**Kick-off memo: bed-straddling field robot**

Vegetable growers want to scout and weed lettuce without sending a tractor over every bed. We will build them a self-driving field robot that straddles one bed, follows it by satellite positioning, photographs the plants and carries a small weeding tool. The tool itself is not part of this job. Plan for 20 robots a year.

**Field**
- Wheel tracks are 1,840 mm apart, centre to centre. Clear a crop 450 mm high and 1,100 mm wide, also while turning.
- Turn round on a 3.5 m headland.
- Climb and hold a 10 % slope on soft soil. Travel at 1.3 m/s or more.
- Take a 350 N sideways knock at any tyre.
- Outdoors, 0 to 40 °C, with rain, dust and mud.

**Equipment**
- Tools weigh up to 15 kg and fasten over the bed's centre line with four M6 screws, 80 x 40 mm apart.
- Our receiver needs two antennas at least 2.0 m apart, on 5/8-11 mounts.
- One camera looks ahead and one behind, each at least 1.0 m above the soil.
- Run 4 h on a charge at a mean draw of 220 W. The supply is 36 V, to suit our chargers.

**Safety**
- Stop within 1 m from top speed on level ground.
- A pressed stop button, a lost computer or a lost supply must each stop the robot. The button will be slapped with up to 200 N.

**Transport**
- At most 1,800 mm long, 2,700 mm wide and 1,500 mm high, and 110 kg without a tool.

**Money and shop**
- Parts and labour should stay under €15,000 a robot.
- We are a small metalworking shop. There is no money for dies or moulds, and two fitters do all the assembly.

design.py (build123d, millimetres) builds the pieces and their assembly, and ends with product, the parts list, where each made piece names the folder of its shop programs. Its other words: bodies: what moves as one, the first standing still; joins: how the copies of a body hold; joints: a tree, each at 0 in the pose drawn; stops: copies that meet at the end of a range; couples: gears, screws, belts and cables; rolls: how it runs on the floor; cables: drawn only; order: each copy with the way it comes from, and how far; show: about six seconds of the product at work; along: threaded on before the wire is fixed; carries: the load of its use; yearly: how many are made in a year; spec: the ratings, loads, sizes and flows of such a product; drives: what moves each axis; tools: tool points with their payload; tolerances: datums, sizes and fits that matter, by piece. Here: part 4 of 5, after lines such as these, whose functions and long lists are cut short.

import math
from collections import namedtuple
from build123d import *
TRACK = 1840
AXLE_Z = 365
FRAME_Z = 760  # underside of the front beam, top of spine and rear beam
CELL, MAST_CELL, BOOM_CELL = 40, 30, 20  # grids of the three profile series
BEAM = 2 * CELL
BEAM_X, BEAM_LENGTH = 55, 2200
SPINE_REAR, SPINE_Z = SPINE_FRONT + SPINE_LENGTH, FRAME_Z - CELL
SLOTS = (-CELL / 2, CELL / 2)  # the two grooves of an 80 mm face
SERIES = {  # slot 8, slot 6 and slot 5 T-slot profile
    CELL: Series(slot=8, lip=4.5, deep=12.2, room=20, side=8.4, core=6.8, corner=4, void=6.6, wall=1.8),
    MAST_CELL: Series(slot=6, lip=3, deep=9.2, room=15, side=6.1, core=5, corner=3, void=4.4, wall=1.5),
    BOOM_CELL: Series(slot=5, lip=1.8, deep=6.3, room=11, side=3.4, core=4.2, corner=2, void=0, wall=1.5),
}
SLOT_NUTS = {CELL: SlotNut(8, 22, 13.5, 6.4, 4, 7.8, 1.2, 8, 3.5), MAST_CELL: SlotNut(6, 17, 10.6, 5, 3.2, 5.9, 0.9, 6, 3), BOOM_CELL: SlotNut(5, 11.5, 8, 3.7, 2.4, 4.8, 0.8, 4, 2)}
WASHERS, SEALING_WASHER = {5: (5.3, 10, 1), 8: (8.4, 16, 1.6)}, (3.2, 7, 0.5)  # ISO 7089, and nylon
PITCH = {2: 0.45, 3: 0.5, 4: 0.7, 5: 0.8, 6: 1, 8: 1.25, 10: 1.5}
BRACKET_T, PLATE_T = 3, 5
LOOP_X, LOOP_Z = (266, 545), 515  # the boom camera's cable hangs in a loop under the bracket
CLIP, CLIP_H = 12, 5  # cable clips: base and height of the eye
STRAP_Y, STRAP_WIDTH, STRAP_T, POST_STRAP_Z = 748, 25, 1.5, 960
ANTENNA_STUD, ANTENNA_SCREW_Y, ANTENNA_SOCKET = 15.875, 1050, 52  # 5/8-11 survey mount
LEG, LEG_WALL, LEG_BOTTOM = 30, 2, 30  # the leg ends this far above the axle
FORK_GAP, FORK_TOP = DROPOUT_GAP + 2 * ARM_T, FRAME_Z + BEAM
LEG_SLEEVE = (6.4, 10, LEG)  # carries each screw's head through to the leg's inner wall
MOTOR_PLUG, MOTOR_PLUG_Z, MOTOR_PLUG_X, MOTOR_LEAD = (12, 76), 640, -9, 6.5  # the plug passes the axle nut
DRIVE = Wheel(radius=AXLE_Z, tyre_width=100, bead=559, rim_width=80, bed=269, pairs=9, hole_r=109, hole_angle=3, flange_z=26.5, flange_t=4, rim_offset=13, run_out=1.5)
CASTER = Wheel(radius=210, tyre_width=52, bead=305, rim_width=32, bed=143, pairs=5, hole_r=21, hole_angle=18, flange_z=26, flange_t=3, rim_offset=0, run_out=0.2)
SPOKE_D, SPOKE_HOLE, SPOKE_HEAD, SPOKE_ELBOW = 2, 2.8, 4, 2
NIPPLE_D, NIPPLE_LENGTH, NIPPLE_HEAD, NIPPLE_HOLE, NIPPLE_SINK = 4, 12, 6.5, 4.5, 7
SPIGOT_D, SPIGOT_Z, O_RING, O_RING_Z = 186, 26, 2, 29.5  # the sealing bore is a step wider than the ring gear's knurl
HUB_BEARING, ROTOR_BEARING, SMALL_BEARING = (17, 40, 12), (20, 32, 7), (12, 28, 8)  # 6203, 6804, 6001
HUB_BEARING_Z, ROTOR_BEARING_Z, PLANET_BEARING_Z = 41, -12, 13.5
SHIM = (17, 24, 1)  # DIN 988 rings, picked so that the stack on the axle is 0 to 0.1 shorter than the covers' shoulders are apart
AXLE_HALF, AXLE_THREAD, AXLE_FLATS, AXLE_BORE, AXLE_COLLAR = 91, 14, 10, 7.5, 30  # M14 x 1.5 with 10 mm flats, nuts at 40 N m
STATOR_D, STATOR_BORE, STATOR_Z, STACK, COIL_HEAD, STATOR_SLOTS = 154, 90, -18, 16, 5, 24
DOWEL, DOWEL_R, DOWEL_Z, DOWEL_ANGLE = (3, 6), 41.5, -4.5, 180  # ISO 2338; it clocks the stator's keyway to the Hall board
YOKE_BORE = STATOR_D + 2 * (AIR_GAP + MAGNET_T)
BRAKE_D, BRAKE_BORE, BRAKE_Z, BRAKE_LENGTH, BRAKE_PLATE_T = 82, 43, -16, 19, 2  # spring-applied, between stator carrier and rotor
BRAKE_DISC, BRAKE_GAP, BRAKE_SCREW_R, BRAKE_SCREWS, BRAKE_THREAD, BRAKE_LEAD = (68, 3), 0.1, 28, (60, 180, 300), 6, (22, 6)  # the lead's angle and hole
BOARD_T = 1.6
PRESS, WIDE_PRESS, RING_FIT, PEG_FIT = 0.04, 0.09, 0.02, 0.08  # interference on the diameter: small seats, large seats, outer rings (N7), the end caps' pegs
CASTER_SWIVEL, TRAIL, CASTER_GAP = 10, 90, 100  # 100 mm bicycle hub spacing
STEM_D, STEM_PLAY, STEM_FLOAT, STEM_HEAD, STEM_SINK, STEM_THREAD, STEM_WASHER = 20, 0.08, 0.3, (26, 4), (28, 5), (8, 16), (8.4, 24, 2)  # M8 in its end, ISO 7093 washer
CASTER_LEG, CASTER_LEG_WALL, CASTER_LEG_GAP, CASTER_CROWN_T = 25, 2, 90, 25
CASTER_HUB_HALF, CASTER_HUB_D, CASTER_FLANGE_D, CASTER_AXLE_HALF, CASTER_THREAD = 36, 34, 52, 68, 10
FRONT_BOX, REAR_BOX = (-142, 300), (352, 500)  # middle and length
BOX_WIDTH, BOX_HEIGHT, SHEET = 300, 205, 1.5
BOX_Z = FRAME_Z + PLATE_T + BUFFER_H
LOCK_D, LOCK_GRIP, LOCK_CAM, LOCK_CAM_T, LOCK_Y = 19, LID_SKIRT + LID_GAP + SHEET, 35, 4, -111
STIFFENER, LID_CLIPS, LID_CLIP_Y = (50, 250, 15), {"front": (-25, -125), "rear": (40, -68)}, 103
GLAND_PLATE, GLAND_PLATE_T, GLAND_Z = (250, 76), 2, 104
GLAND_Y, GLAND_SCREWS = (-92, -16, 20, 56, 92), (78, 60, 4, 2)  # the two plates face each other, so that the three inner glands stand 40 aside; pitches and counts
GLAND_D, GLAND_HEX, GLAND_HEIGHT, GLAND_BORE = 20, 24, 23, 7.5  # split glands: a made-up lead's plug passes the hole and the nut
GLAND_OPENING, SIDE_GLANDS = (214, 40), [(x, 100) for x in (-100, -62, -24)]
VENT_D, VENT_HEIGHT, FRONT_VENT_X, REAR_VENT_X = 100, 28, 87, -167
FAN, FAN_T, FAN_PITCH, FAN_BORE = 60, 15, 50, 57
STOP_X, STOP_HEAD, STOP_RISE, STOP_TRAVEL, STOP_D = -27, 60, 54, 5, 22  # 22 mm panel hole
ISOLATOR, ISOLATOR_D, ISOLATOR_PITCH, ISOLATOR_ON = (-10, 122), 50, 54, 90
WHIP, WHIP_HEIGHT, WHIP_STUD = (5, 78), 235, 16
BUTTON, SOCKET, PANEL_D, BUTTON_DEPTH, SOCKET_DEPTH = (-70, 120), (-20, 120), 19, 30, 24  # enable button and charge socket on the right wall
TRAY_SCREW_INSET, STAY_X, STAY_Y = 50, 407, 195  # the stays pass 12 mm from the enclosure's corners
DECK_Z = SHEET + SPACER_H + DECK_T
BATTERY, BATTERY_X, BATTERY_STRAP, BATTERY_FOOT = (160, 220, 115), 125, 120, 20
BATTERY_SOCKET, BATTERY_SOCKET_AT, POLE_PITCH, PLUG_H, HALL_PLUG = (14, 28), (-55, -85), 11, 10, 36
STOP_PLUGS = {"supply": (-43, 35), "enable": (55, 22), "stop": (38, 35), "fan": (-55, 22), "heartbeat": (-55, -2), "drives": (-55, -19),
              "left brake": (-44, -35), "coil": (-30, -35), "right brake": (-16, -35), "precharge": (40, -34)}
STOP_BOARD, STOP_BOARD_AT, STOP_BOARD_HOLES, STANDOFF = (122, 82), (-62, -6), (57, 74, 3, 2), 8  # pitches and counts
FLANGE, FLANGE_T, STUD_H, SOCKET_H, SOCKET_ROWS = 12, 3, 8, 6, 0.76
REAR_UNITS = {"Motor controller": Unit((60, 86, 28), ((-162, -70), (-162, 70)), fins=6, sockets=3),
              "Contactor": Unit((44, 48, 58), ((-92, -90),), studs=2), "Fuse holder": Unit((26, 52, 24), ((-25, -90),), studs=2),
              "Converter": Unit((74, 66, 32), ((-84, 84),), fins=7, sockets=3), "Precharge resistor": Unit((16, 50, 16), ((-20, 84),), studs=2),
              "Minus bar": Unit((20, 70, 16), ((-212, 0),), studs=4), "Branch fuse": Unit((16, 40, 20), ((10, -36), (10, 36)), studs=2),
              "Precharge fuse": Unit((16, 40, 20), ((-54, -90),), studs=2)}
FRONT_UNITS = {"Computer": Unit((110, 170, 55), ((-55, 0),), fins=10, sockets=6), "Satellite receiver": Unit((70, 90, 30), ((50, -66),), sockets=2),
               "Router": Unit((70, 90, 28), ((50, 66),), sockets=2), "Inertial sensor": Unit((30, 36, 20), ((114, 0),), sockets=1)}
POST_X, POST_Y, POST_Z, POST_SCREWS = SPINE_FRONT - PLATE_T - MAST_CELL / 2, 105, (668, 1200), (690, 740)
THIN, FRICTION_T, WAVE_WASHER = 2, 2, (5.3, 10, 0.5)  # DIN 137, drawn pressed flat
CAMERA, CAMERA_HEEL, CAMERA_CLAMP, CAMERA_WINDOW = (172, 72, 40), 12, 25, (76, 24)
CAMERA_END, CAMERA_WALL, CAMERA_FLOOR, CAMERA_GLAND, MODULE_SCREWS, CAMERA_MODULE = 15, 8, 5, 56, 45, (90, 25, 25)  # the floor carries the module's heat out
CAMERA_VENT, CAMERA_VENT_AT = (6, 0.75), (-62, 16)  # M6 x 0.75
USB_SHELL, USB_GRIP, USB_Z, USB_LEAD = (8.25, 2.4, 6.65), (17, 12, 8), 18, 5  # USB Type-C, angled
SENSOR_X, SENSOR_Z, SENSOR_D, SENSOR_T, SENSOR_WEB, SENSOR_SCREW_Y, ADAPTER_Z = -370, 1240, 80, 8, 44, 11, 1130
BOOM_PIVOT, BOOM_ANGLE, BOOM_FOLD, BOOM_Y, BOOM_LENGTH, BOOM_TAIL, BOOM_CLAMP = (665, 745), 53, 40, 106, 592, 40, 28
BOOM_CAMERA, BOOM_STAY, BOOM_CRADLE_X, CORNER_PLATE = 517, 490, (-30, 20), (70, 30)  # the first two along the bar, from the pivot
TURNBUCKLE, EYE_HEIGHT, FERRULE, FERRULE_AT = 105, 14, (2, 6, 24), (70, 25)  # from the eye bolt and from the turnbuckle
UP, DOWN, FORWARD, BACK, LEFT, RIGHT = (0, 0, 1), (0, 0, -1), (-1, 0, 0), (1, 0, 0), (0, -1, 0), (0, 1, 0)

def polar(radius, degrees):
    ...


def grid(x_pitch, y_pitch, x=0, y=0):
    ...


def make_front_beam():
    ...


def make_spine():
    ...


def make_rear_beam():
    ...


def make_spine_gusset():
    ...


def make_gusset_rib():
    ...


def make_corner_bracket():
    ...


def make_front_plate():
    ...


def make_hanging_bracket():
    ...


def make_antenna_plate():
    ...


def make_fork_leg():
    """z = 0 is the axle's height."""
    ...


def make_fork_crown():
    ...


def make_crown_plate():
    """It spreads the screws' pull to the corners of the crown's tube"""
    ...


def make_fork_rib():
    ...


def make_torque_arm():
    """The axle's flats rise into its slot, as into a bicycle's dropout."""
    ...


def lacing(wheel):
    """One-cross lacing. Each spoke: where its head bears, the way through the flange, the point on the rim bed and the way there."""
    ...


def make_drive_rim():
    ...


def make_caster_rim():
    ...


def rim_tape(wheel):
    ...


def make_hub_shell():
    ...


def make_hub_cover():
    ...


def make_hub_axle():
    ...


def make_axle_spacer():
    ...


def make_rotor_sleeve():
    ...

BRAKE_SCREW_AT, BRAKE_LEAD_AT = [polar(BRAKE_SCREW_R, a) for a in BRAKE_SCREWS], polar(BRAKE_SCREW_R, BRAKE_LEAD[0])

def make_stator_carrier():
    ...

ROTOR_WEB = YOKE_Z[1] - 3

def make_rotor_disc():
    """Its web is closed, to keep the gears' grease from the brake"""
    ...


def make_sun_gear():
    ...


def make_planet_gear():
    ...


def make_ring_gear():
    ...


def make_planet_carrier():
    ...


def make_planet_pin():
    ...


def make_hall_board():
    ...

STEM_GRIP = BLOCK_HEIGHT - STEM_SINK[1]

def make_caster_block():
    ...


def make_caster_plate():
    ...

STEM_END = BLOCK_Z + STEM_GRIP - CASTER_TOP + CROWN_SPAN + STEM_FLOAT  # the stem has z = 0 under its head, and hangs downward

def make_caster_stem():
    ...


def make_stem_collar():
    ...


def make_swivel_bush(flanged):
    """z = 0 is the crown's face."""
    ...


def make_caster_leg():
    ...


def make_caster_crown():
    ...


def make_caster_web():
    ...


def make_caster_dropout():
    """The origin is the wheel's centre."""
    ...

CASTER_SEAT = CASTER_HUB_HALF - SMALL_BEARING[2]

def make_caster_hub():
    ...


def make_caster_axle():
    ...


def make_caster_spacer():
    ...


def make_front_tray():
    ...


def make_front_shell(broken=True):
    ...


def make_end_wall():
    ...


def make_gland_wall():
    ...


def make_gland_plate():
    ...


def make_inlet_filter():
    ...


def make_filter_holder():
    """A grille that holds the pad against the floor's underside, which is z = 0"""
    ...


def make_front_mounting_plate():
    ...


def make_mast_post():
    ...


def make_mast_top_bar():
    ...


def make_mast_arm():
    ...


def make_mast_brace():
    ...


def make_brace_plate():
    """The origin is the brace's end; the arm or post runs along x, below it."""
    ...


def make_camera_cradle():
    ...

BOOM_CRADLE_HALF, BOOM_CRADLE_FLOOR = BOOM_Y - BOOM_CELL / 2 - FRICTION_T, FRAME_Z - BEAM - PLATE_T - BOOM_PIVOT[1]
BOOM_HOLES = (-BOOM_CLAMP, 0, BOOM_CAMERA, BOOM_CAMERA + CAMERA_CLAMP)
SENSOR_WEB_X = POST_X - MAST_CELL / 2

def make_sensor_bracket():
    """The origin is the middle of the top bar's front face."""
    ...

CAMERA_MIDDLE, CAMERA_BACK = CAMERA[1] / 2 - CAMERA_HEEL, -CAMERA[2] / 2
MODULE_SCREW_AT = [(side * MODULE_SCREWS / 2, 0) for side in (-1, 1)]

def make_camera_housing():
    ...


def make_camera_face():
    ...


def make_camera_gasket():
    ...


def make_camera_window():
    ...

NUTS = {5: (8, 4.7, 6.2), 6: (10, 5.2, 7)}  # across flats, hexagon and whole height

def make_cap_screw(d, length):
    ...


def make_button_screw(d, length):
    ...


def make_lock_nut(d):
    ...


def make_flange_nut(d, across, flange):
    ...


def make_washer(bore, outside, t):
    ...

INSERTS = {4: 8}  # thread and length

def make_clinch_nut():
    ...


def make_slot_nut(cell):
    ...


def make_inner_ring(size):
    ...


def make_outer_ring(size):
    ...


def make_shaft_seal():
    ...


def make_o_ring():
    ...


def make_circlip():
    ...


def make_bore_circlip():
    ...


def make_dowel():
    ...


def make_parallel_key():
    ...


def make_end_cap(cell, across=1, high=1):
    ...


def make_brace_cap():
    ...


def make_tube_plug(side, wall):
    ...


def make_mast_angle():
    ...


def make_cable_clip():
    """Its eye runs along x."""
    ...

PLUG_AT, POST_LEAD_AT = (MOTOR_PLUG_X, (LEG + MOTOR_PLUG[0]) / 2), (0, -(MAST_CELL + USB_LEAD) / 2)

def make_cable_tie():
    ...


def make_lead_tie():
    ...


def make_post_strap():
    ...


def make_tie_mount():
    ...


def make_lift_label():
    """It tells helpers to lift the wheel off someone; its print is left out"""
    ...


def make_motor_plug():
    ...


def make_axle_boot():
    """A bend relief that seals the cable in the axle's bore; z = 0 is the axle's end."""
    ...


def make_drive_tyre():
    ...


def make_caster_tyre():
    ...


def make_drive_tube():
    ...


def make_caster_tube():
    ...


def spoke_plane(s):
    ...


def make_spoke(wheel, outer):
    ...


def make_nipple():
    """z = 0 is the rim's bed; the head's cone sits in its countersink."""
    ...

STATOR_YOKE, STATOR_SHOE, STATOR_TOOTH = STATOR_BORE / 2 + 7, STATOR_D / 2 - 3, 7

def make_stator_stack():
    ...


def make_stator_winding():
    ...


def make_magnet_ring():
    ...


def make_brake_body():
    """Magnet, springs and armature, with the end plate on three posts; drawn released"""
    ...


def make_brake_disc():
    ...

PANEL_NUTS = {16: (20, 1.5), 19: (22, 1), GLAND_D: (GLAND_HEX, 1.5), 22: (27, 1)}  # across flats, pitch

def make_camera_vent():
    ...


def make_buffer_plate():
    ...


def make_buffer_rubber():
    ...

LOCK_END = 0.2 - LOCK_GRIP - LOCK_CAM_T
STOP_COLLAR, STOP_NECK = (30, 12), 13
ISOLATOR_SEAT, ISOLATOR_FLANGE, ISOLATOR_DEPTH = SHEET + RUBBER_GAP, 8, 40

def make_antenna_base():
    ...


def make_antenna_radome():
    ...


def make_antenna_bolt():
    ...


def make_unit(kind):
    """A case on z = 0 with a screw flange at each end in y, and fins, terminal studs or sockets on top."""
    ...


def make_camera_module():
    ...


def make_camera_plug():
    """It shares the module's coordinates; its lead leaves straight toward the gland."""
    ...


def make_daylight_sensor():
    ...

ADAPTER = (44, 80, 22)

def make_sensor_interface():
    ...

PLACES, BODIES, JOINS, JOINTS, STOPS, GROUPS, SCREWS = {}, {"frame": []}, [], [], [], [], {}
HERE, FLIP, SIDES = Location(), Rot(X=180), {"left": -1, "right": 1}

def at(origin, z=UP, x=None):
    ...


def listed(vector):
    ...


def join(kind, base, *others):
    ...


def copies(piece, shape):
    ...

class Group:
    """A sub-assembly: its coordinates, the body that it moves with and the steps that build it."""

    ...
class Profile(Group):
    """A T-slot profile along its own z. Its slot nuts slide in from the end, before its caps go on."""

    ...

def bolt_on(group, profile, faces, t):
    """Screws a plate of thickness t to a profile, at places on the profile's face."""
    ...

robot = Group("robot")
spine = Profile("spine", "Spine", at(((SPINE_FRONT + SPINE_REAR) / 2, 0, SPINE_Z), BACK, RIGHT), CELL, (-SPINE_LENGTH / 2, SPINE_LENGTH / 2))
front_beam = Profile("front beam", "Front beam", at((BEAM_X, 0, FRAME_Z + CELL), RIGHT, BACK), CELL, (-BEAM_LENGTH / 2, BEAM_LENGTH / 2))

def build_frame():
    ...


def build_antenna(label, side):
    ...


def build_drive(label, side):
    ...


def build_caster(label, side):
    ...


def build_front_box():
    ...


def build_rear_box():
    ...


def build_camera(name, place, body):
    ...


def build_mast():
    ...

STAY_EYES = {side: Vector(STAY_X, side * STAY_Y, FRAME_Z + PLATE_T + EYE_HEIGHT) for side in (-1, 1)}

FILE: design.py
def build_boom():
    (x, z), (run, rise) = BOOM_PIVOT, polar(1, BOOM_ANGLE)
    cradle_copy = robot.fit("Boom cradle", Pos(x, 0, z), DOWN, 100)
    bolt_on(robot, spine, [at((x + sum(BOOM_CRADLE_X) / 2, y, FRAME_Z - BEAM), DOWN) for y in SLOTS], PLATE_T)
    boom = Group("boom", at((x, 0, z), (run, 0, rise), (rise, 0, -run)), "boom")
    camera = build_camera("boom camera", boom.place * at((0, 0, BOOM_CAMERA), BACK, RIGHT), "boom")
    boom.take(camera)
    outside, washer, washers, boom.stays = BOOM_Y + BOOM_CELL / 2, WASHERS[5][2], [], {}
    for label, side in SIDES.items():
        out = (0, side, 0)
        bar_group = Profile(f"{label} boom bar", "Boom bar", boom.place * Pos(0, side * BOOM_Y), BOOM_CELL, (-BOOM_TAIL, BOOM_LENGTH), "boom")
        bar_group.caps("End cap 20x20", 0)
        washers += bar_group.push("Friction washer", [at((0, -side * (BOOM_CELL / 2 + FRICTION_T), u), out) for u in BOOM_HOLES[:2]], -5)
        join("glue", bar_group.copy, *washers[-2:])
        boom.fit("Corner plate", at((0, side * CAMERA[0] / 2, BOOM_CAMERA), out, UP), out, 15)
        boom.take(bar_group, out, 20)
        holes = [at((0, side * outside, u), out) for u in BOOM_HOLES[2:]]
        boom.push("Washer M5", holes, 5)
        boom.screws("Cap", 5, 40, [hole * Pos(Z=washer) for hole in holes], lock="nylon patch")
        to_eye = (boom.place.inverse() * Pos(STAY_EYES[side])).position - Vector(0, side * STAY_Y, BOOM_STAY)
        buckle = at((0, side * outside, BOOM_STAY), out, to_eye)
        boom.fit("Turnbuckle", buckle, out, 10)
        bolt_on(boom, bar_group, [buckle], BRACKET_T)
        boom.stays[side] = (boom.place * buckle * Pos(TURNBUCKLE + 6, 0, 3)).position
    robot.take(boom, UP, 100)
    cheeks = [boom.place * at((0, side * BOOM_CRADLE_HALF, u), (0, side, 0)) for side in (-1, 1) for u in BOOM_HOLES[:2]]
    robot.push("Washer M5", [place * Pos(Z=FRICTION_T + BOOM_CELL) for place in cheeks], 5, "boom")
    screws = robot.screws("Cap", 5, 40, [place * Pos(Z=FRICTION_T + BOOM_CELL + washer) for place in cheeks], "boom", lock=None)
    inside = [place * Pos(Z=-PLATE_T) * FLIP for place in cheeks]
    robot.push("Washer M5", inside, 12, "boom")
    robot.push("Lock nut M5", [place * Pos(Z=washer) for place in inside], 12, "boom")
    boom.hinge("boom", "frame", (0, 0, 0), LEFT, range=[0, BOOM_FOLD], holds_by=[washers[0], cradle_copy])
    STOPS.extend({"joint": "boom", "at": a, "between": [screws[0], cradle_copy]} for a in (0, BOOM_FOLD))  # at 0 the taut stays carry the boom
    boom.ferrules = {}
    for side, eye in STAY_EYES.items():
        end = eye + (8, 0, 5)
        way = (boom.stays[side] - end).normalized()
        low, high = end + way * FERRULE_AT[0], boom.stays[side] - way * (FERRULE_AT[1] + FERRULE[2])
        boom.ferrules[side] = [(boom.body, high), low + way * FERRULE[2], end]
        for place, body in ((low, "frame"), (high, boom.body)):  # one is crimped on each loop of the stay, which is listed with the cables
            robot.fit("Wire ferrule", at(place, way), (0, side, 0), 20, body)
        robot.push("Eye bolt", [Pos(eye.X, eye.Y, FRAME_Z + PLATE_T)], 15)
        robot.push("Lock nut M6", [Pos(eye.X, eye.Y, FRAME_Z) * FLIP], 12)
    return boom, camera


build_frame()
HUBS = {side: build_drive(label, side) for label, side in SIDES.items()}
for label, side in SIDES.items():
    build_caster(label, side)
ANTENNA_PLUGS = {side: build_antenna(label, side) for label, side in SIDES.items()}
MAST_CAMERA = build_mast()
build_front_box()
build_rear_box()
BOOM, BOOM_CAMERA_GROUP = build_boom()
for side in (-1, 1):
    join("tie", front_beam.copy, robot.fit("Cable strap", at((BEAM_X, side * STRAP_Y, FRAME_Z + CELL), RIGHT, BACK), in_place="wound"))


# ================================================================ cables inside the enclosures and hubs
CABLES, RED, BLUE = [], "red plastic", "blue plastic"

def cable(d, *marks, finish="black rubber", bend=5, hanging=()):
    """Straight runs with corners of bend x d radius, and sweeps at the marks where it hangs free. A mark is a point on the frame, or (body, point)."""
    bodies, points = zip(*[(m[0], Vector(m[1])) if isinstance(m, tuple) and len(m) == 2 else ("frame", Vector(m)) for m in marks])
    runs = [b - a for a, b in zip(points, points[1:])]
    turns = [0, *(math.tan(math.radians(a.get_angle(b)) / 2) for a, b in zip(runs, runs[1:])), 0]
    fits = [run.length / max(turns[k] + turns[k + 1], 1e-6) for k, run in enumerate(runs)]  # the widest bend that each run has room for
    stations = [(bodies[0], points[0], runs[0])]
    for k in range(1, len(runs)):
        cut = turns[k] * min(math.inf if k in hanging else bend * d, fits[k - 1], fits[k])
        stations += [(bodies[k], points[k] + run.normalized() * cut * side, run) for run, side in ((runs[k - 1], -1), (runs[k], 1))]
    stations.append((bodies[-1], points[-1], runs[-1]))
    apart = [now for before, now in zip([None, *stations], stations) if not before or (now[1] - before[1]).length > 0.1]
    CABLES.append({"d": d, "finish": finish, "through": [[body, listed(point), listed(run.normalized())] for body, point, run in apart]})


def front(x, y, z):
    return Vector(FRONT_BOX[0] + x, y, BOX_Z + z)


def rear(x, y, z):
    return Vector(REAR_BOX[0] + x, y, BOX_Z + z)


def port(name, k, row=0, copy=0):
    """The top of a unit's stud k, or of its socket k in the left (-1) or right (1) row."""
    unit, box = (REAR_UNITS[name], rear) if name in REAR_UNITS else (FRONT_UNITS[name], front)
    (x, y), (length, width, height) = unit.places[copy], unit.size
    if unit.studs:
        return box(x, y + width * ((k + 0.5) / unit.studs - 0.5), DECK_Z + height + STUD_H)
    return box(x + length * ((k + 0.5) / unit.sockets - 0.5), y + row * SOCKET_ROWS * width / 2, DECK_Z + height + SOCKET_H)


def above(point, z):
    return Vector(point.X, point.Y, BOX_Z + z)


def hop(d, a, b, z, *between, finish="black rubber"):
    """From one terminal up to the height z over the enclosure's floor, across, and down to another."""
    cable(d, a, above(a, z), *between, above(b, z), b, finish=finish)


def plug(name):
    return rear(STOP_BOARD_AT[0] + STOP_PLUGS[name][0], STOP_BOARD_AT[1] + STOP_PLUGS[name][1], DECK_Z + STANDOFF + BOARD_T + PLUG_H)


def to_lid(d, box, label, k, start, *on_lid):
    """From a terminal, through a slack loop beside the hinges and clip k, and along the underside of the lid."""
    x, clip, level = (start - box(0, 0, 0)).X, LID_CLIPS[label][k], BOX_HEIGHT - SHEET - CLIP_H
    loop = [(x, 112, 125), ((x + clip) / 2, 112, 150), ((x + clip) / 2, 45, 150), (clip, 45, 150), (clip, 127, 150)]
    cable(d, start, above(start, 125), *[box(*p) for p in loop], *[(f"{label} lid", box(*p)) for p in ((clip, 127, level), (clip, WHIP[1], level), *on_lid)], bend=4)


GLAND_LEVEL, GAP_Z, GROOVE_Z = BOX_Z + GLAND_Z, BOX_Z - 9, FORK_TOP - 8
for copy, side in enumerate((-1, 1)):
    hub, leg_y, gland_y = HUBS[side], HUBS[side].plug.Y, side * GLAND_Y[-1]
    socket, motor_x, coax_x = port("Motor controller", 0, side, copy), BEAM_X + SLOTS[1], BEAM_X + SLOTS[0]
    cable(MOTOR_LEAD, hub.point(0, 0, -44), hub.point(0, 0, -138), (-5, side * (TRACK / 2 - 138), AXLE_Z + 50), (MOTOR_PLUG_X, leg_y, AXLE_Z + 100), hub.plug - (0, 0, MOTOR_PLUG[1] / 2), bend=3.3)
    cable(MOTOR_LEAD, hub.plug + (0, 0, MOTOR_PLUG[1] / 2), (MOTOR_PLUG_X, leg_y, FORK_TOP + 38), (motor_x, side * (STRAP_Y + 40), FORK_TOP + 38),
          (motor_x, side * (STRAP_Y + 40), GROOVE_Z), (motor_x, side * 360, GROOVE_Z), (motor_x, side * 270, FORK_TOP + 12),
          (BEAM_X - 1, side * 150, GLAND_LEVEL), (BEAM_X - 1, gland_y, GLAND_LEVEL), rear(-222, gland_y, GLAND_Z), above(socket, GLAND_Z), socket, bend=3.3)
    for k, angle in enumerate((-80, 100, 80)):  # the three phases
        y, link = 2 * (k - 1), polar(STATOR_YOKE + 0.5, angle)
        cable(1.8, *[hub.motor.point(*p) for p in ((0.5, y, -44), (0.5, y, -32.5), (22, y, -32.5), (22, math.copysign(25, angle) + y, -32.5), (*link, -32.5), (*link, STATOR_Z - COIL_HEAD + 1))], finish=BLUE, bend=3.3)
    cable(2.2, *[hub.motor.point(*p) for p in ((-1.8, -1.1, -44), (-1.8, -1.1, -29.5), (HALL_PLUG, -1.1, -29.5))], bend=3.3)
    cable(1.8, *[hub.motor.point(*p) for p in ((-1.8, 1.1, -44), (-1.8, 1.1, -29.5), (15, 1.1, -29.5), (*BRAKE_LEAD_AT, -29.5), (*BRAKE_LEAD_AT, BRAKE_Z))], finish=RED, bend=3.3)
    hop(2.5, plug(f"{('left', 'right')[copy]} brake"), socket, 66 + 18 * copy)  # the motor cable's two brake cores go on to the stop board
    antenna, socket = ANTENNA_PLUGS[side], port("Satellite receiver", 1, side)
    cable(5, antenna, antenna - (0, 0, 48), (BEAM_X + 70, side * 1090, FRAME_Z + 35), (BEAM_X + 62, side * 1020, FORK_TOP + 14), (coax_x, side * 985, FORK_TOP + 14), (coax_x, side * 940, FORK_TOP + 14),
          (coax_x, side * 890, GROOVE_Z), (coax_x, side * 270, GROOVE_Z), (coax_x, side * 200, FORK_TOP + 20), (BEAM_X - 4, gland_y, GLAND_LEVEL + 45), (BEAM_X - 4, gland_y, GLAND_LEVEL),
          front(112, gland_y, GLAND_Z), above(socket, GLAND_Z - 8), socket, bend=3.3)
    cable(2, (BOOM.body, BOOM.stays[side]), *BOOM.ferrules[side], finish="stainless steel")  # a stay; its loops round the two eyes are left out
    hop(5, port("Contactor", 1), port("Motor controller", 1, -side, copy), 105 + 8 * copy, finish=RED)
    hop(5, port("Minus bar", 3 * copy), port("Motor controller", 0, -side, copy), 70)

# power: battery, fuses, isolator, contactor, converter and charge socket
BATTERY_PLUS, BATTERY_MINUS = (rear(BATTERY_X + BATTERY_SOCKET_AT[0], BATTERY_SOCKET_AT[1] + side * POLE_PITCH / 2, DECK_Z + BATTERY[2] + STUD_H) for side in (-1, 1))
ISOLATOR_IN, ISOLATOR_OUT = (rear(ISOLATOR[0] + side * 14, ISOLATOR_DEPTH + 14 - BOX_WIDTH / 2, ISOLATOR[1]) for side in (1, -1))
cable(5, BATTERY_PLUS, above(BATTERY_PLUS, 170), rear(25, -55, 170), rear(25, -55, 70), above(port("Fuse holder", 1), 70), port("Fuse holder", 1), finish=RED)
cable(5, port("Fuse holder", 0), above(port("Fuse holder", 0), 76), rear(4, -65, 82), ISOLATOR_IN + (0, 31, 0), ISOLATOR_IN, finish=RED)
cable(5, ISOLATOR_OUT, ISOLATOR_OUT + (0, 28, 0), rear(-62, -68, ISOLATOR[1]), above(port("Contactor", 0), ISOLATOR[1]), port("Contactor", 0), finish=RED)
hop(5, BATTERY_MINUS, port("Minus bar", 2), 160, rear(35, -30, 148), rear(-150, 5, 140))
hop(4, port("Contactor", 0), port("Branch fuse", 0), 100, finish=RED)
hop(2.5, port("Branch fuse", 1), port("Converter", 0, -1), 110, finish=RED)
hop(2.5, port("Minus bar", 1), port("Converter", 1, -1), 80)
CHARGE, ENABLE = (rear(x, BOX_WIDTH / 2 - depth, z) for (x, z), depth in ((SOCKET, SOCKET_DEPTH), (BUTTON, BUTTON_DEPTH)))
hop(4, port("Fuse holder", 0), port("Branch fuse", 0, copy=1), 92, finish=RED)
for pole, finish, z in ((port("Branch fuse", 1, copy=1), RED, SOCKET[1]), (port("Minus bar", 2), "black rubber", 132)):
    cable(2.5, CHARGE, CHARGE - (0, 25, 0), above(pole, z), pole, finish=finish)

# the stop board: supply, precharge, contactor coil, the controllers' enable line, stop button, enable button, fan and heartbeat
hop(3.5, port("Converter", 2, -1), plug("supply"), 75)
hop(2, port("Branch fuse", 1), port("Precharge resistor", 0), 78, finish=RED)
hop(2, port("Precharge resistor", 1), plug("precharge") + (2.5, 0, 0), 66, finish=RED)
hop(2, plug("precharge") - (2.5, 0, 0), port("Precharge fuse", 1), 66, finish=RED)
hop(4, port("Precharge fuse", 0), port("Contactor", 1), 104, finish=RED)
hop(2.5, plug("drives"), port("Motor controller", 2, -1, 0), 76)
cable(3.5, plug("coil"), above(plug("coil"), 62), rear(-92, -66, 62))
cable(3.5, plug("enable"), above(plug("enable"), 85), ENABLE - (0, 30, 0), ENABLE)
to_lid(4, rear, "rear", 0, plug("stop"), (STOP_X, 45, 168), (STOP_X, 19, 168))
to_lid(2.5, rear, "rear", 1, plug("fan"), (-100, 20, 194), (REAR_VENT_X + FAN / 2, 20, 194))


def link(d, k, start, end, z=GLAND_Z):
    """From the rear enclosure to gland k of the front one, in an S that takes up their sway."""
    y, rear_y = GLAND_Y[k], -GLAND_Y[len(GLAND_Y) - 1 - k]
    cable(d, *start, rear(-205, rear_y, GLAND_Z), (BEAM_X, rear_y, GLAND_LEVEL), (BEAM_X, y, GLAND_LEVEL), front(115, y, GLAND_Z), above(end, z), end, bend=3.2)


link(6, 3, [port("Converter", 0, 1), above(port("Converter", 0, 1), 108)], port("Computer", 5, 1), 115)
link(5, 2, [port("Motor controller", 2, -1, 1), above(port("Motor controller", 2, -1, 1), GLAND_Z)], port("Computer", 5, -1), 110)
hop(3.5, port("Motor controller", 2, 1, 0), port("Motor controller", 2, 1, 1), 125)
link(5, 1, [plug("heartbeat"), above(plug("heartbeat"), GLAND_Z)], port("Computer", 4, -1), 120)

# the front enclosure: sensors, router, antenna and fan
hop(3.5, port("Computer", 3, -1), port("Satellite receiver", 0, -1), 100)
hop(3.5, port("Computer", 2, -1), port("Inertial sensor", 0, -1), 130)
hop(3.5, port("Computer", 4, 1), port("Router", 0, 1), 92)
to_lid(3, front, "front", 0, port("Router", 0, -1), (LID_CLIPS["front"][0], WHIP[1], 165), (WHIP[0], WHIP[1], 165), (WHIP[0], WHIP[1], BOX_HEIGHT - 12))
to_lid(2.5, front, "front", 1, port("Computer", 1, -1), (20, 20, 194), (FRONT_VENT_X - FAN / 2, 20, 194))


def side_entry(k):
    """The way in through gland k in the right wall of the front enclosure."""
    (x, z), socket = SIDE_GLANDS[k], port("Computer", k + 1, 1)
    return [front(x, 198, z), front(x, 115, z), above(socket, z), socket]


def under_box(k, y):
    return [(POST_X, y, GAP_Z), (FRONT_BOX[0] + SIDE_GLANDS[k][0], y, GAP_Z), (FRONT_BOX[0] + SIDE_GLANDS[k][0], 198, GAP_Z), *side_entry(k)]


USB_FOOT = CAMERA_BACK + CAMERA_FLOOR + USB_Z - USB_GRIP[2] / 2
cable(USB_LEAD, *[(MAST_CAMERA.body, MAST_CAMERA.point(CAMERA_GLAND, CAMERA_MIDDLE, z)) for z in (USB_FOOT, -70)], (-372, -62, 1170), (-343, -60, 1040), (-327, -45, 880), *under_box(1, -55), hanging=(2, 3, 4))
ADAPTER_X = SENSOR_WEB_X - BRACKET_T - 8
cable(USB_LEAD, (ADAPTER_X, 30, ADAPTER_Z - ADAPTER[0] / 2), (ADAPTER_X, 30, 1070), *[(POST_X, POST_Y + POST_LEAD_AT[1], z) for z in (1005, 880)], *under_box(0, 55), hanging=(1,))
cable(4, (SENSOR_X - 28, 0, SENSOR_Z), (SENSOR_X - 28, 0, 1195), (ADAPTER_X, 0, 1180), (ADAPTER_X, 0, ADAPTER_Z + ADAPTER[0] / 2))
LOOP_Y, LOOP_TOP = CELL + CLIP_H, SPINE_Z + 15
cable(USB_LEAD, *[(BOOM.body, BOOM_CAMERA_GROUP.point(CAMERA_GLAND, CAMERA_MIDDLE, z)) for z in (USB_FOOT, -74)], (BOOM.body, (885, 75, 1170)), (885, 80, 790), (720, 62, 790), (640, 55, LOOP_TOP),
      (LOOP_X[1], LOOP_Y, LOOP_TOP), (LOOP_X[1], LOOP_Y, 600), (LOOP_X[1] - 10, LOOP_Y, LOOP_Z), (LOOP_X[0] + 90, LOOP_Y, LOOP_Z), (LOOP_X[0], LOOP_Y, 600), (LOOP_X[0], LOOP_Y, 675), (LOOP_X[0], LOOP_Y, LOOP_TOP),
      (190, 140, LOOP_TOP), (FRONT_BOX[0] + SIDE_GLANDS[2][0], 198, LOOP_TOP), *side_entry(2), hanging=(2, 3, 4, 5, 8, 9, 10, 13))


# ================================================================ what the pieces are
PROFILE, SHEET_ALU, BAR_ALU, STEEL, C45, STAINLESS = "aluminium 6063-T6", "aluminium 5052-H32", "aluminium 6061-T6", "mild steel S235", "steel C45", "stainless steel 304"
BLACK, WHITE, GREY, HUB_WHITE, ALU, ZINC = "#1c1b20 paint", "#f4f7f8 paint", "#8a9aa2 paint", "#dde4ee paint", "aluminium", "zinc steel"
MADE = {
    (PROFILE, ALU): ["Front beam", "Spine", "Rear beam", "Mast post", "Mast top bar", "Mast arm", "Mast brace", "Boom bar"],
    (STEEL, BLACK): ["Spine gusset", "Gusset rib", "Fork leg", "Fork crown", "Crown plate", "Fork rib", "Caster leg", "Caster crown", "Caster web", "Caster dropout"],
    (STEEL, GREY): ["Corner bracket"],
    ("stainless steel 303", "stainless steel"): ["Axle spacer", "Stem collar", "Caster axle"],
    ("alloy steel 42CrMo4", ZINC): ["Hub axle", "Torque arm"],
    ("alloy steel 42CrMo4", "chrome"): ["Caster stem"],
    (C45, "steel"): ["Sun gear", "Planet gear", "Ring gear", "Planet carrier", "Planet pin", "Rotor disc", "Rotor sleeve"],
    (BAR_ALU, HUB_WHITE): ["Hub shell", "Hub cover"],
    (BAR_ALU, ALU): ["Stator carrier", "Caster block", "Caster hub", "Caster spacer", "Corner plate"],
    (SHEET_ALU, ALU): ["Antenna plate", "Hanging bracket", "Brace plate", "Camera cradle", "Boom cradle", "Sensor bracket", "Front mounting plate", "Rear mounting plate", "Battery strap", "Battery stop"],
    (SHEET_ALU, GREY): ["Caster plate", "Gland plate"],
    (BAR_ALU, BLACK): ["Front plate"],
    (SHEET_ALU, BLACK): ["Front tray", "Rear tray", "Camera face"],
    (SHEET_ALU, WHITE): ["Front shell", "Rear shell", "End wall", "Lock wall", "Gland wall", "Gland and lock wall", "Front lid", "Rear lid", "Lid catch", "Lid stiffener"],
    ("foam", "black foam"): ["Front lid gasket", "Rear lid gasket", "Gland gasket", "Inlet filter", "Battery pad"],
    ("rubber EPDM", "black rubber"): ["Camera gasket", "Vent gasket", "Isolator gasket"],
    ("ASA", "#23252e plastic"): ["Vent cap", "Filter holder"],
    (BAR_ALU, "#7f8fb4 paint"): ["Camera housing"],
    ("acrylic", "clear"): ["Camera window"],
    ("FR4", "green plastic"): ["Hall board", "Stop board"],
}
BEARINGS = {6203: HUB_BEARING, 6804: ROTOR_BEARING, 6001: SMALL_BEARING}
STANDARD = {**{f"Bearing {n} {ring} ring": f"BEARING {n}" for n in BEARINGS for ring in ("inner", "outer")},
            **{f"Washer M{d}": f"ISO7089 M{d}" for d in WASHERS}, **{f"Lock nut M{d}": f"ISO7040 M{d}" for d in NUTS},
            **{f"Insert M{d}": f"INSERT M{d}x{length}" for d, length in INSERTS.items()}, "Clinch nut M4": "CLINCH M4", "Spring washer M5": "DIN137 M5", "Sealing washer": "NYLON M3", "Cover O-ring": f"ORING 183x{O_RING}",
            "Stator dowel": f"ISO2338 {DOWEL[0]}x{DOWEL[1]}"}


def thread(d, start, end, male=False, pitch=None, places=((0, 0),)):
    return [{"male": male, "d": d, "pitch": pitch or PITCH[d], "from": [x, y, start], "to": [x, y, end]} for x, y in places]


def bought(name, material, finish, grams, threads=(), **words):
    return {"bought": name, "material": material, "finish": finish, "grams": grams, **({"threads": threads} if threads else {}), **words}


def spoke_entry(wheel, outer):
    s = next(s for s in lacing(wheel) if s.outer == outer)
    tip, root = (spoke_plane(s).to_local_coords(s.seat - s.way * back) for back in (1.5, NIPPLE_LENGTH + 0.5))
    rolled = [{"male": True, "d": SPOKE_D, "pitch": PITCH[SPOKE_D], "from": listed(root), "to": listed(tip)}]
    return bought(f"J-bend spoke 14 gauge x {round(tip.length)}", STAINLESS, "stainless steel", round(0.025 * tip.length + 0.2, 1), rolled, flexible=True)


BLACK_PLASTIC, RED_PLASTIC, TYRE_GREY = "black plastic", "#e23a2a plastic", "#57514f rubber"
STATOR_UNIT = "frameless outer-rotor brushless motor 36 V 350 W, 24 slots, 20 poles, 9 N m rated, 14 N m peak"
BRAKE_UNIT = "spring-applied hollow-shaft brake 82 x 19, 8 N m, coil 12 V 10 W"
DRIVE_TYRE_UNIT, CASTER_TYRE_UNIT = "fat-bike tyre 26 x 4.0 with inner tube and rim tape", "tyre 16 x 2.0 with inner tube and rim tape"
BUFFER_UNIT, HINGE_UNIT, LOCK_UNIT = "rubber buffer 25 x 20, M6 inside both ends", "torque hinge 40 x 40, 1.2 N m", "quarter-turn lock 19 mm, with detent"
FAN_UNIT, STOP_UNIT = "fan 60 x 15, 12 V 1.5 W", "emergency stop switch 22 mm, 60 mm mushroom, latching, 2 NC contacts"
ISOLATOR_UNIT, ANTENNA_UNIT = "battery isolator switch 48 V 100 A, with detent", "GNSS survey antenna, 5/8-11 mount, TNC socket"
BOUGHT = {
    **{f"Slot nut M{n.thread}": bought(f"T-slot nut with spring ball, slot {SERIES[cell].slot}, M{n.thread}", STEEL, ZINC, grams, thread(n.thread, n.rib, -n.thick))
       for (cell, n), grams in zip(SLOT_NUTS.items(), (12.6, 6.1, 2.2))},
    **{f"End cap {size}": bought(f"profile end cap {size}", "PA6", BLACK_PLASTIC, grams) for size, grams in (("80x80", 22), ("40x80", 11), ("30x30", 3), ("20x20", 1.4))},
    **{f"Tube plug {side}": bought(f"ribbed plug for {side} mm square tube", "LDPE", BLACK_PLASTIC, side // 7) for side in (LEG, CASTER_LEG)},
    "Split gland": bought("split cable gland M20 x 1.5 for made-up leads of 4 to 7 mm", "PA6", "#30333a plastic", 10, thread(GLAND_D, 0, -8, True, PANEL_NUTS[GLAND_D][1])),
    **{f"Panel nut M{d}": bought(f"panel nut M{d} x {pitch}", "brass C360", "nickel", round(d / 6), thread(d, 0, 2.8, pitch=pitch)) for d, (across, pitch) in PANEL_NUTS.items()},
    **{f"{kind} spoke, {'outer' if outer else 'inner'}": spoke_entry(wheel, outer) for kind, wheel in (("Drive", DRIVE), ("Caster", CASTER)) for outer in (True, False)},
    "Spoke nipple": bought("spoke nipple 14 gauge x 12", "brass C360", "nickel", 1, thread(SPOKE_D, -NIPPLE_LENGTH, 0.8)),
    "Drive rim": bought("fat-bike rim 559 x 80, single wall, 36 holes", PROFILE, "#e2483c paint", 1330),
    "Caster rim": bought("bicycle rim 305 x 32, single wall, 20 holes", PROFILE, ALU, 380),
    # Tyre, tube and rim tape are sold apart, and are listed as one unit because they are fitted together
    "Drive tyre": bought(DRIVE_TYRE_UNIT, "rubber", TYRE_GREY, 1450),
    "Drive tube": bought(DRIVE_TYRE_UNIT, "rubber", "black rubber", 480),
    "Drive rim tape": bought(DRIVE_TYRE_UNIT, "rubber", "black rubber", 80),
    "Caster tyre": bought(CASTER_TYRE_UNIT, "rubber", TYRE_GREY, 480),
    "Caster tube": bought(CASTER_TYRE_UNIT, "rubber", "black rubber", 150),
    "Caster rim tape": bought(CASTER_TYRE_UNIT, "rubber", "black rubber", 11),
    "Brake body": bought(BRAKE_UNIT, STEEL, ZINC, 430, thread(4, BRAKE_Z, BRAKE_Z + BRAKE_THREAD, places=BRAKE_SCREW_AT)),
    "Brake disc": bought(BRAKE_UNIT, STEEL, "#4a4038 plastic", 30),
    "Stator stack": bought(STATOR_UNIT, "electrical steel M400-50A", "steel", 860),
    "Stator winding": bought(STATOR_UNIT, "copper", "copper", 520),
    "Magnet ring": bought(STATOR_UNIT, STEEL, "steel", 580),
    "Shaft seal": bought("radial shaft seal 22 x 35 x 7", "rubber NBR", "black rubber", 7),
    "Circlip": bought("circlip DIN 471 12 x 1", "spring steel", "blackened steel", 0.6, flexible=True),
    "Bore circlip": bought("internal circlip DIN 472 28 x 1.2", "spring steel", "blackened steel", 1.8, flexible=True),
    "Axle boot": bought("cable bend relief for 6.5 mm cable", "rubber EPDM", "black rubber", 1.5),
    "Motor plug": bought("sealed in-line motor connector, plug and socket, 3 x 25 A and 8 x 2 A pins", "PA6", BLACK_PLASTIC, 18),
    "Cable tie": bought("cable tie 4.8 x 200, weatherproof", "PA6", BLACK_PLASTIC, 1.2, flexible=True),
    "Lead tie": bought("cable tie 4.8 x 160, weatherproof", "PA6", BLACK_PLASTIC, 1, flexible=True),
    "Tie mount": bought("adhesive cable tie mount 19 x 25", "PA6", BLACK_PLASTIC, 2),
    "Lift label": bought("weatherproof adhesive label 80 x 60, 'Someone under the wheel? Two people lift it. Never roll it off.'", "PVC", "#f2c230 plastic", 3),
    "Cable clip": bought("adhesive cable clip 12 x 12", "PA6", BLACK_PLASTIC, 0.5),
    "Leg sleeve": bought("spacer sleeve 6.4 x 10 x 30", STAINLESS, "stainless steel", 11),
    "Upper swivel bush": bought("flanged plain bush 20 x 22 x 21.5, flange 28, plastic", "acetal (POM)", "#4a4c50 plastic", 2.5),
    "Lower swivel bush": bought("plain bush 20 x 22 x 20, plastic", "acetal (POM)", "#4a4c50 plastic", 1.9),
    "Shim ring": bought("shim ring 17 x 24 x 1, steel, DIN 988", STEEL, "steel", 1.8),
    "Stem washer": bought("large washer ISO 7093 M8", STAINLESS, "stainless steel", 6),
    "Wire ferrule": bought("ferrule for 2 mm wire rope", BAR_ALU, ALU, 1.6),
    "Parallel key": bought("parallel key DIN 6885 A 6 x 6 x 14", C45, "steel", 3.6),
    "Axle nut M14, thread lock": bought("flange nut M14 x 1.5", STEEL, ZINC, 31, thread(AXLE_THREAD, 0, AXLE_THREAD, pitch=1.5)),
    "Axle nut M10, thread lock": bought("flange nut M10", STEEL, ZINC, 12, thread(CASTER_THREAD, 0, CASTER_THREAD)),
    "Brace cap": bought("45 degree end cap for 20 x 20 profile", "PA6", BLACK_PLASTIC, 2.3),
    "Mast angle": bought("die-cast corner angle for 30 x 30 profile", "aluminium A380", ALU, 35),
    "Cable strap": bought("hook-and-loop cable strap 25 mm", "fabric", "black fabric", 6),
    "Post strap": bought("hook-and-loop cable strap 25 x 150", "fabric", "black fabric", 3),
    "Friction washer": bought("fibre friction washer 5.3 x 15 x 2", "phenolic laminate", "#3a3230 plastic", 0.4),
    "Plate spacer": bought("spacer 6.4 x 16 x 10", BAR_ALU, ALU, 4.6),
    "Gasket spacer": bought("spacer 4.3 x 8 x 2", STAINLESS, "stainless steel", 0.6),
    "Board standoff": bought("hexagon standoff M3 x 8, male and female", "brass C360", "nickel", 1.8, thread(3, 0, -6, True) + thread(3, STANDOFF, STANDOFF - 6)),
    "Buffer plate": bought(BUFFER_UNIT, STEEL, ZINC, 9, thread(6, 0, 6.5)),
    "Buffer rubber": bought(BUFFER_UNIT, "rubber NR", "black rubber", 8),
    "Hinge leaf, fixed": bought(HINGE_UNIT, "zinc", "black paint", 32),
    "Hinge leaf, moving": bought(HINGE_UNIT, "zinc", "black paint", 26),
    "Lock barrel": bought(LOCK_UNIT, "zinc", "black paint", 45, thread(LOCK_D, 0, 0.2 - LOCK_GRIP, True, PANEL_NUTS[LOCK_D][1])),
    "Lock plug": bought(LOCK_UNIT, "zinc", "black paint", 25, thread(5, LOCK_END, LOCK_END + 10)),
    "Lock cam": bought("cam 35 mm for a quarter-turn lock", STEEL, ZINC, 18),
    "Hook cam": bought("hook cam for a quarter-turn lock", STEEL, ZINC, 18),
    "Fan frame": bought(FAN_UNIT, "PBT-GF30", BLACK_PLASTIC, 25),
    "Fan rotor": bought(FAN_UNIT, "PBT-GF30", BLACK_PLASTIC, 17),
    "Stop button body": bought(STOP_UNIT, "PA6", BLACK_PLASTIC, 20, thread(STOP_D, 0, -STOP_NECK, True, PANEL_NUTS[STOP_D][1])),
    "Stop button head": bought(STOP_UNIT, "PC", RED_PLASTIC, 35),
    "Stop button contacts": bought(STOP_UNIT, "PA6", BLACK_PLASTIC, 30),
    "Isolator body": bought(ISOLATOR_UNIT, "PA6-GF30", RED_PLASTIC, 190, thread(4, -ISOLATOR_SEAT, -ISOLATOR_SEAT - ISOLATOR_FLANGE, places=grid(ISOLATOR_PITCH, ISOLATOR_PITCH))),
    "Isolator knob": bought(ISOLATOR_UNIT, "PA6-GF30", RED_PLASTIC, 25),
    "Enable button": bought("push button switch 19 mm, momentary, 24 V 2 A", STAINLESS, "stainless steel", 22, thread(PANEL_D, 0, -14, True, PANEL_NUTS[PANEL_D][1])),
    "Charge socket": bought("charge socket 19 mm, 2 poles, 60 V 10 A, with cap", "zinc", "nickel", 25, thread(PANEL_D, 0, -14, True, PANEL_NUTS[PANEL_D][1])),
    "Whip antenna": bought("LTE whip antenna on a stud base", "ABS", BLACK_PLASTIC, 150, thread(WHIP_STUD, 0, -12, True, PANEL_NUTS[WHIP_STUD][1])),
    "Antenna base": bought(ANTENNA_UNIT, "aluminium A380", WHITE, 280, thread(ANTENNA_STUD, 0, 18, pitch=25.4 / 11)),
    "Antenna radome": bought(ANTENNA_UNIT, "ASA", "#f8f8f4 plastic", 120),
    "Antenna bolt, thread lock": bought("hexagon bolt 5/8-11 x 3/4", STAINLESS, "stainless steel", 68, thread(ANTENNA_STUD, 0, -19, True, 25.4 / 11)),
    "Eye bolt": bought("eye bolt M6", STAINLESS, "stainless steel", 17, thread(6, 0, -13, True)),
    "Turnbuckle": bought("turnbuckle M4, eye and eye", STAINLESS, "stainless steel", 28),
    "Battery": bought("lithium-ion battery pack 36 V 25 Ah, 60 A, with BMS protection, thermistor and keyed 2-pole socket", "ABS", "#2a3f78 plastic", 5200),
    "Motor controller": bought("brushless motor driver 36 V, 25 A, 40 A peak, Hall, CAN and enable inputs", BAR_ALU, "black paint", 230),
    "Contactor": bought("contactor 48 V 100 A, coil 12 V 0.5 A", "PA6-GF30", BLACK_PLASTIC, 260),
    "Fuse holder": bought("fuse holder with 40 A 58 V fuse", "PA6-GF30", BLACK_PLASTIC, 55),
    "Branch fuse": bought("fuse holder with 10 A 58 V fuse", "PA6-GF30", BLACK_PLASTIC, 22),
    "Precharge fuse": bought("fuse holder with 2 A 58 V fuse", "PA6-GF30", BLACK_PLASTIC, 22),
    "Converter": bought("DC-DC converter 36 V to 12 V 10 A, with input fuse", BAR_ALU, ALU, 280),
    "Precharge resistor": bought("resistor 100 ohm 50 W, aluminium housed", BAR_ALU, "gold", 35),
    "Minus bar": bought("bus bar terminal, 4 studs, 100 A", "PA6-GF30", BLACK_PLASTIC, 70),
    "Computer": bought("fanless vision computer 12 V 30 W, with CAN and USB", BAR_ALU, "black paint", 1100),
    "Satellite receiver": bought("two-antenna RTK GNSS receiver 12 V 3 W", BAR_ALU, ALU, 210),
    "Router": bought("LTE router with remote-control receiver 12 V 5 W", BAR_ALU, ALU, 190),
    "Inertial sensor": bought("inertial sensor 5 V, USB", BAR_ALU, "#d9682a paint", 45),
    "Camera module": bought("stereo depth camera 5 V 3.5 W, USB", BAR_ALU, "black paint", 72, thread(3, 0, 6, places=MODULE_SCREW_AT)),
    "Camera plug": bought("angled USB Type-C plug of a made-up lead", "PVC", BLACK_PLASTIC, 3),
    "Camera vent": bought("membrane vent M6 x 0.75", "PA6", BLACK_PLASTIC, 0.5, thread(CAMERA_VENT[0], 0, -CAMERA_FLOOR, True, CAMERA_VENT[1])),
    "Daylight sensor": bought("daylight sensor 5 V", BAR_ALU, WHITE, 90, thread(4, 0, SENSOR_T - 1, places=[(0, -SENSOR_SCREW_Y), (0, SENSOR_SCREW_Y)])),
    "Sensor interface": bought("sensor interface 12 V 2 W in a finned case", BAR_ALU, ALU, 110, thread(4, 0, 8, places=[(0, -SENSOR_SCREW_Y), (0, SENSOR_SCREW_Y)])),
}

PIECES = {piece: {"folder": piece.lower().replace(" ", "_"), "material": material, "finish": finish} for (material, finish), pieces in MADE.items() for piece in pieces}
PIECES["Caster axle"]["threads"] = [t for end in (-1, 1) for t in thread(CASTER_THREAD, end * CASTER_GAP / 2, end * CASTER_AXLE_HALF, True)]
PIECES["Caster stem"]["threads"] = thread(STEM_THREAD[0], STEM_END, STEM_END - STEM_THREAD[1])
SEATS = {"Hub cover": [(HUB_BEARING[1] - RING_FIT, HUB_BEARING_Z + 6, "JS7")], "Caster hub": [(SMALL_BEARING[1] - RING_FIT, end * (CASTER_SEAT + 4), "JS7") for end in (-1, 1)],
         "Planet gear": [(SMALL_BEARING[1] - RING_FIT, PLANET_BEARING_Z + 4, "JS7")], "Caster stem": [(STEM_D + PRESS, STEM_GRIP / 2, "js6")], "Stator carrier": [(STATOR_BORE + WIDE_PRESS, STATOR_Z + 1, "js7")],
         "Rotor disc": [(ROTOR_BEARING[1] - RING_FIT, ROTOR_BEARING_Z + 7, "JS7"), (YOKE_BORE + WIDE_PRESS, ROTOR_WEB + 1, "js7")]}  # diameter, height and band

if __name__ == "__main__":
    assembly = Compound(children=[
        *copies("Spine", make_spine()),  # Spine
        *copies("Front beam", make_front_beam()),  # Front beam
        *copies("Rear beam", make_rear_beam()),  # Rear beam
        *copies("End cap 80x80", make_end_cap(CELL, 2, 2)),  # End cap 80x80
        *copies("End cap 40x80", make_end_cap(CELL, 1, 2)),  # End cap 40x80
        *copies("Washer M8", make_washer(*WASHERS[8])),  # Washer M8
        *copies("Cap screw M8x60, thread lock", make_cap_screw(8, 60)),  # Cap screw M8x60, thread lock
        *copies("Spine gusset", make_spine_gusset()),  # Spine gusset
        *copies("Gusset rib", make_gusset_rib()),  # Gusset rib
        *copies("Slot nut M8", make_slot_nut(CELL)),  # Slot nut M8
        *copies("Button screw M8x14, thread lock", make_button_screw(8, 14)),  # Button screw M8x14, thread lock
        *copies("Corner bracket", make_corner_bracket()),  # Corner bracket
        *copies("Hanging bracket", make_hanging_bracket()),  # Hanging bracket
        *copies("Cable clip", make_cable_clip()),  # Cable clip
        *copies("Fork crown", make_fork_crown()),  # Fork crown
        *copies("Crown plate", make_crown_plate()),  # Crown plate
        *copies("Fork leg", make_fork_leg()),  # Fork leg
        *copies("Fork rib", make_fork_rib()),  # Fork rib
        *copies("Tube plug 30", make_tube_plug(LEG, LEG_WALL)),  # Tube plug 30
        *copies("Lift label", make_lift_label()),  # Lift label
        *copies("Button screw M8x20, thread lock", make_button_screw(8, 20)),  # Button screw M8x20, thread lock
        *copies("Hub shell", make_hub_shell()),  # Hub shell
        *copies("Ring gear", make_ring_gear()),  # Ring gear
        *copies("Drive rim", make_drive_rim()),  # Drive rim
        *copies("Drive spoke, outer", make_spoke(DRIVE, True)),  # Drive spoke, outer
        *copies("Drive spoke, inner", make_spoke(DRIVE, False)),  # Drive spoke, inner
        *copies("Spoke nipple", make_nipple()),  # Spoke nipple
        *copies("Drive tyre", make_drive_tyre()),  # Drive tyre
        *copies("Drive tube", make_drive_tube()),  # Drive tube
        *copies("Drive rim tape", rim_tape(DRIVE)),  # Drive rim tape
        *copies("Hub axle", make_hub_axle()),  # Hub axle
        *copies("Stator carrier", make_stator_carrier()),  # Stator carrier
        *copies("Stator stack", make_stator_stack()),  # Stator stack
        *copies("Stator winding", make_stator_winding()),  # Stator winding
        *copies("Stator dowel", make_dowel()),  # Stator dowel
        *copies("Brake body", make_brake_body()),  # Brake body
        *copies("Brake disc", make_brake_disc()),  # Brake disc
        *copies("Cap screw M4x12, thread lock", make_cap_screw(4, 12)),  # Cap screw M4x12, thread lock
        *copies("Shim ring", make_washer(*SHIM)),  # Shim ring
        *copies("Hall board", make_hall_board()),  # Hall board
        *copies("Cap screw M3x8, thread lock", make_cap_screw(3, 8)),  # Cap screw M3x8, thread lock
        *copies("Rotor disc", make_rotor_disc()),  # Rotor disc
        *copies("Magnet ring", make_magnet_ring()),  # Magnet ring
        *copies("Sun gear", make_sun_gear()),  # Sun gear
        *copies("Bearing 6804 inner ring", make_inner_ring(ROTOR_BEARING)),  # Bearing 6804 inner ring
        *copies("Bearing 6804 outer ring", make_outer_ring(ROTOR_BEARING)),  # Bearing 6804 outer ring
        *copies("Rotor sleeve", make_rotor_sleeve()),  # Rotor sleeve
        *copies("Parallel key", make_parallel_key()),  # Parallel key
        *copies("Planet carrier", make_planet_carrier()),  # Planet carrier
        *copies("Planet pin", make_planet_pin()),  # Planet pin
        *copies("Planet gear", make_planet_gear()),  # Planet gear
        *copies("Bearing 6001 inner ring", make_inner_ring(SMALL_BEARING)),  # Bearing 6001 inner ring
        *copies("Bearing 6001 outer ring", make_outer_ring(SMALL_BEARING)),  # Bearing 6001 outer ring
        *copies("Bore circlip", make_bore_circlip()),  # Bore circlip
        *copies("Circlip", make_circlip()),  # Circlip
        *copies("Hub cover", make_hub_cover()),  # Hub cover
        *copies("Shaft seal", make_shaft_seal()),  # Shaft seal
        *copies("Bearing 6203 inner ring", make_inner_ring(HUB_BEARING)),  # Bearing 6203 inner ring
        *copies("Bearing 6203 outer ring", make_outer_ring(HUB_BEARING)),  # Bearing 6203 outer ring
        *copies("Cover O-ring", make_o_ring()),  # Cover O-ring
        *copies("Button screw M4x12, thread lock", make_button_screw(4, 12)),  # Button screw M4x12, thread lock
        *copies("Axle spacer", make_axle_spacer()),  # Axle spacer
        *copies("Torque arm", make_torque_arm()),  # Torque arm
        *copies("Axle nut M14, thread lock", make_flange_nut(AXLE_THREAD, 21, 29.9)),  # Axle nut M14, thread lock
        *copies("Axle boot", make_axle_boot()),  # Axle boot
        *copies("Leg sleeve", make_washer(*LEG_SLEEVE)),  # Leg sleeve
        *copies("Button screw M6x40, thread lock", make_button_screw(6, 40)),  # Button screw M6x40, thread lock
        *copies("Motor plug", make_motor_plug()),  # Motor plug
        *copies("Cable tie", make_cable_tie()),  # Cable tie
        *copies("Lead tie", make_lead_tie()),  # Lead tie
        *copies("Tie mount", make_tie_mount()),  # Tie mount
        *copies("Post strap", make_post_strap()),  # Post strap
        *copies("Caster crown", make_caster_crown()),  # Caster crown
        *copies("Caster leg", make_caster_leg()),  # Caster leg

        *copies("Caster dropout", make_caster_dropout()),  # Caster dropout
        *copies("Caster web", make_caster_web()),  # Caster web
        *copies("Tube plug 25", make_tube_plug(CASTER_LEG, CASTER_LEG_WALL)),  # Tube plug 25
        *copies("Caster stem", make_caster_stem()),  # Caster stem
        *copies("Stem collar", make_stem_collar()),  # Stem collar
        *copies("Caster hub", make_caster_hub()),  # Caster hub
        *copies("Caster rim", make_caster_rim()),  # Caster rim
        *copies("Caster spoke, outer", make_spoke(CASTER, True)),  # Caster spoke, outer
        *copies("Caster spoke, inner", make_spoke(CASTER, False)),  # Caster spoke, inner
        *copies("Caster tyre", make_caster_tyre()),  # Caster tyre
        *copies("Caster tube", make_caster_tube()),  # Caster tube
        *copies("Caster rim tape", rim_tape(CASTER)),  # Caster rim tape
        *copies("Caster axle", make_caster_axle()),  # Caster axle
        *copies("Caster spacer", make_caster_spacer()),  # Caster spacer
        *copies("Axle nut M10, thread lock", make_flange_nut(CASTER_THREAD, 15, 21.8)),  # Axle nut M10, thread lock
        *copies("Caster block", make_caster_block()),  # Caster block
        *copies("Upper swivel bush", make_swivel_bush(True)),  # Upper swivel bush
        *copies("Lower swivel bush", make_swivel_bush(False)),  # Lower swivel bush
        *copies("Stem washer", make_washer(*STEM_WASHER)),  # Stem washer
        *copies("Button screw M8x16, thread lock", make_button_screw(8, 16)),  # Button screw M8x16, thread lock
        *copies("Caster plate", make_caster_plate()),  # Caster plate
        *copies("Cap screw M6x60", make_cap_screw(6, 60)),  # Cap screw M6x60
        *copies("Lock nut M6", make_lock_nut(6)),  # Lock nut M6
        *copies("Antenna plate", make_antenna_plate()),  # Antenna plate
        *copies("Antenna base", make_antenna_base()),  # Antenna base
        *copies("Antenna radome", make_antenna_radome()),  # Antenna radome
        *copies("Antenna bolt, thread lock", make_antenna_bolt()),  # Antenna bolt, thread lock
        *copies("Mast top bar", make_mast_top_bar()),  # Mast top bar
        *copies("Mast post", make_mast_post()),  # Mast post
        *copies("Mast arm", make_mast_arm()),  # Mast arm
        *copies("Mast brace", make_mast_brace()),  # Mast brace
        *copies("End cap 30x30", make_end_cap(MAST_CELL)),  # End cap 30x30
        *copies("Brace cap", make_brace_cap()),  # Brace cap
        *copies("Button screw M6x50, thread lock", make_button_screw(6, 50)),  # Button screw M6x50, thread lock
        *copies("Mast angle", make_mast_angle()),  # Mast angle
        *copies("Slot nut M6", make_slot_nut(MAST_CELL)),  # Slot nut M6
        *copies("Button screw M6x12, thread lock", make_button_screw(6, 12)),  # Button screw M6x12, thread lock
        *copies("Brace plate", make_brace_plate()),  # Brace plate
        *copies("Slot nut M5", make_slot_nut(BOOM_CELL)),  # Slot nut M5
        *copies("Button screw M5x8, thread lock", make_button_screw(5, 8)),  # Button screw M5x8, thread lock
        *copies("Button screw M6x10, thread lock", make_button_screw(6, 10)),  # Button screw M6x10, thread lock
        *copies("Sensor bracket", make_sensor_bracket()),  # Sensor bracket
        *copies("Daylight sensor", make_daylight_sensor()),  # Daylight sensor
        *copies("Button screw M4x8, thread lock", make_button_screw(4, 8)),  # Button screw M4x8, thread lock
        *copies("Sensor interface", make_sensor_interface()),  # Sensor interface
        *copies("Camera cradle", make_camera_cradle()),  # Camera cradle
        *copies("Camera housing", make_camera_housing()),  # Camera housing
        *copies("Camera plug", make_camera_plug()),  # Camera plug
        *copies("Camera vent", make_camera_vent()),  # Camera vent
        *copies("Camera module", make_camera_module()),  # Camera module
        *copies("Sealing washer", make_washer(*SEALING_WASHER)),  # Sealing washer
        *copies("Button screw M3x10, nylon patch", make_button_screw(3, 10)),  # Button screw M3x10, nylon patch
        *copies("Camera gasket", make_camera_gasket()),  # Camera gasket
        *copies("Camera face", make_camera_face()),  # Camera face
        *copies("Camera window", make_camera_window()),  # Camera window
        *copies("Friction washer", make_washer(5.3, 15, FRICTION_T)),  # Friction washer
        *copies("Spring washer M5", make_washer(*WAVE_WASHER)),  # Spring washer M5
        *copies("Button screw M5x12, nylon patch", make_button_screw(5, 12)),  # Button screw M5x12, nylon patch
        *copies("Front plate", make_front_plate()),  # Front plate
        *copies("Button screw M8x25, thread lock", make_button_screw(8, 25)),  # Button screw M8x25, thread lock
        *copies("Front mounting plate", make_front_mounting_plate()),  # Front mounting plate
        *copies("Computer", make_unit(FRONT_UNITS["Computer"])),  # Computer
        *copies("Satellite receiver", make_unit(FRONT_UNITS["Satellite receiver"])),  # Satellite receiver
        *copies("Router", make_unit(FRONT_UNITS["Router"])),  # Router
        *copies("Inertial sensor", make_unit(FRONT_UNITS["Inertial sensor"])),  # Inertial sensor
        *copies("Cap screw M4x8, thread lock", make_cap_screw(4, 8)),  # Cap screw M4x8, thread lock
        *copies("Front tray", make_front_tray()),  # Front tray
        *copies("Buffer plate", make_buffer_plate()),  # Buffer plate
        *copies("Buffer rubber", make_buffer_rubber()),  # Buffer rubber
        *copies("Front shell", make_front_shell()),  # Front shell
        *copies("Clinch nut M4", make_clinch_nut()),  # Clinch nut M4
        *copies("Gland wall", make_gland_wall()),  # Gland wall
        *copies("End wall", make_end_wall()),  # End wall
        *copies("Inlet filter", make_inlet_filter()),  # Inlet filter
        *copies("Filter holder", make_filter_holder()),  # Filter holder
        *copies("Gland plate", make_gland_plate()),  # Gland plate
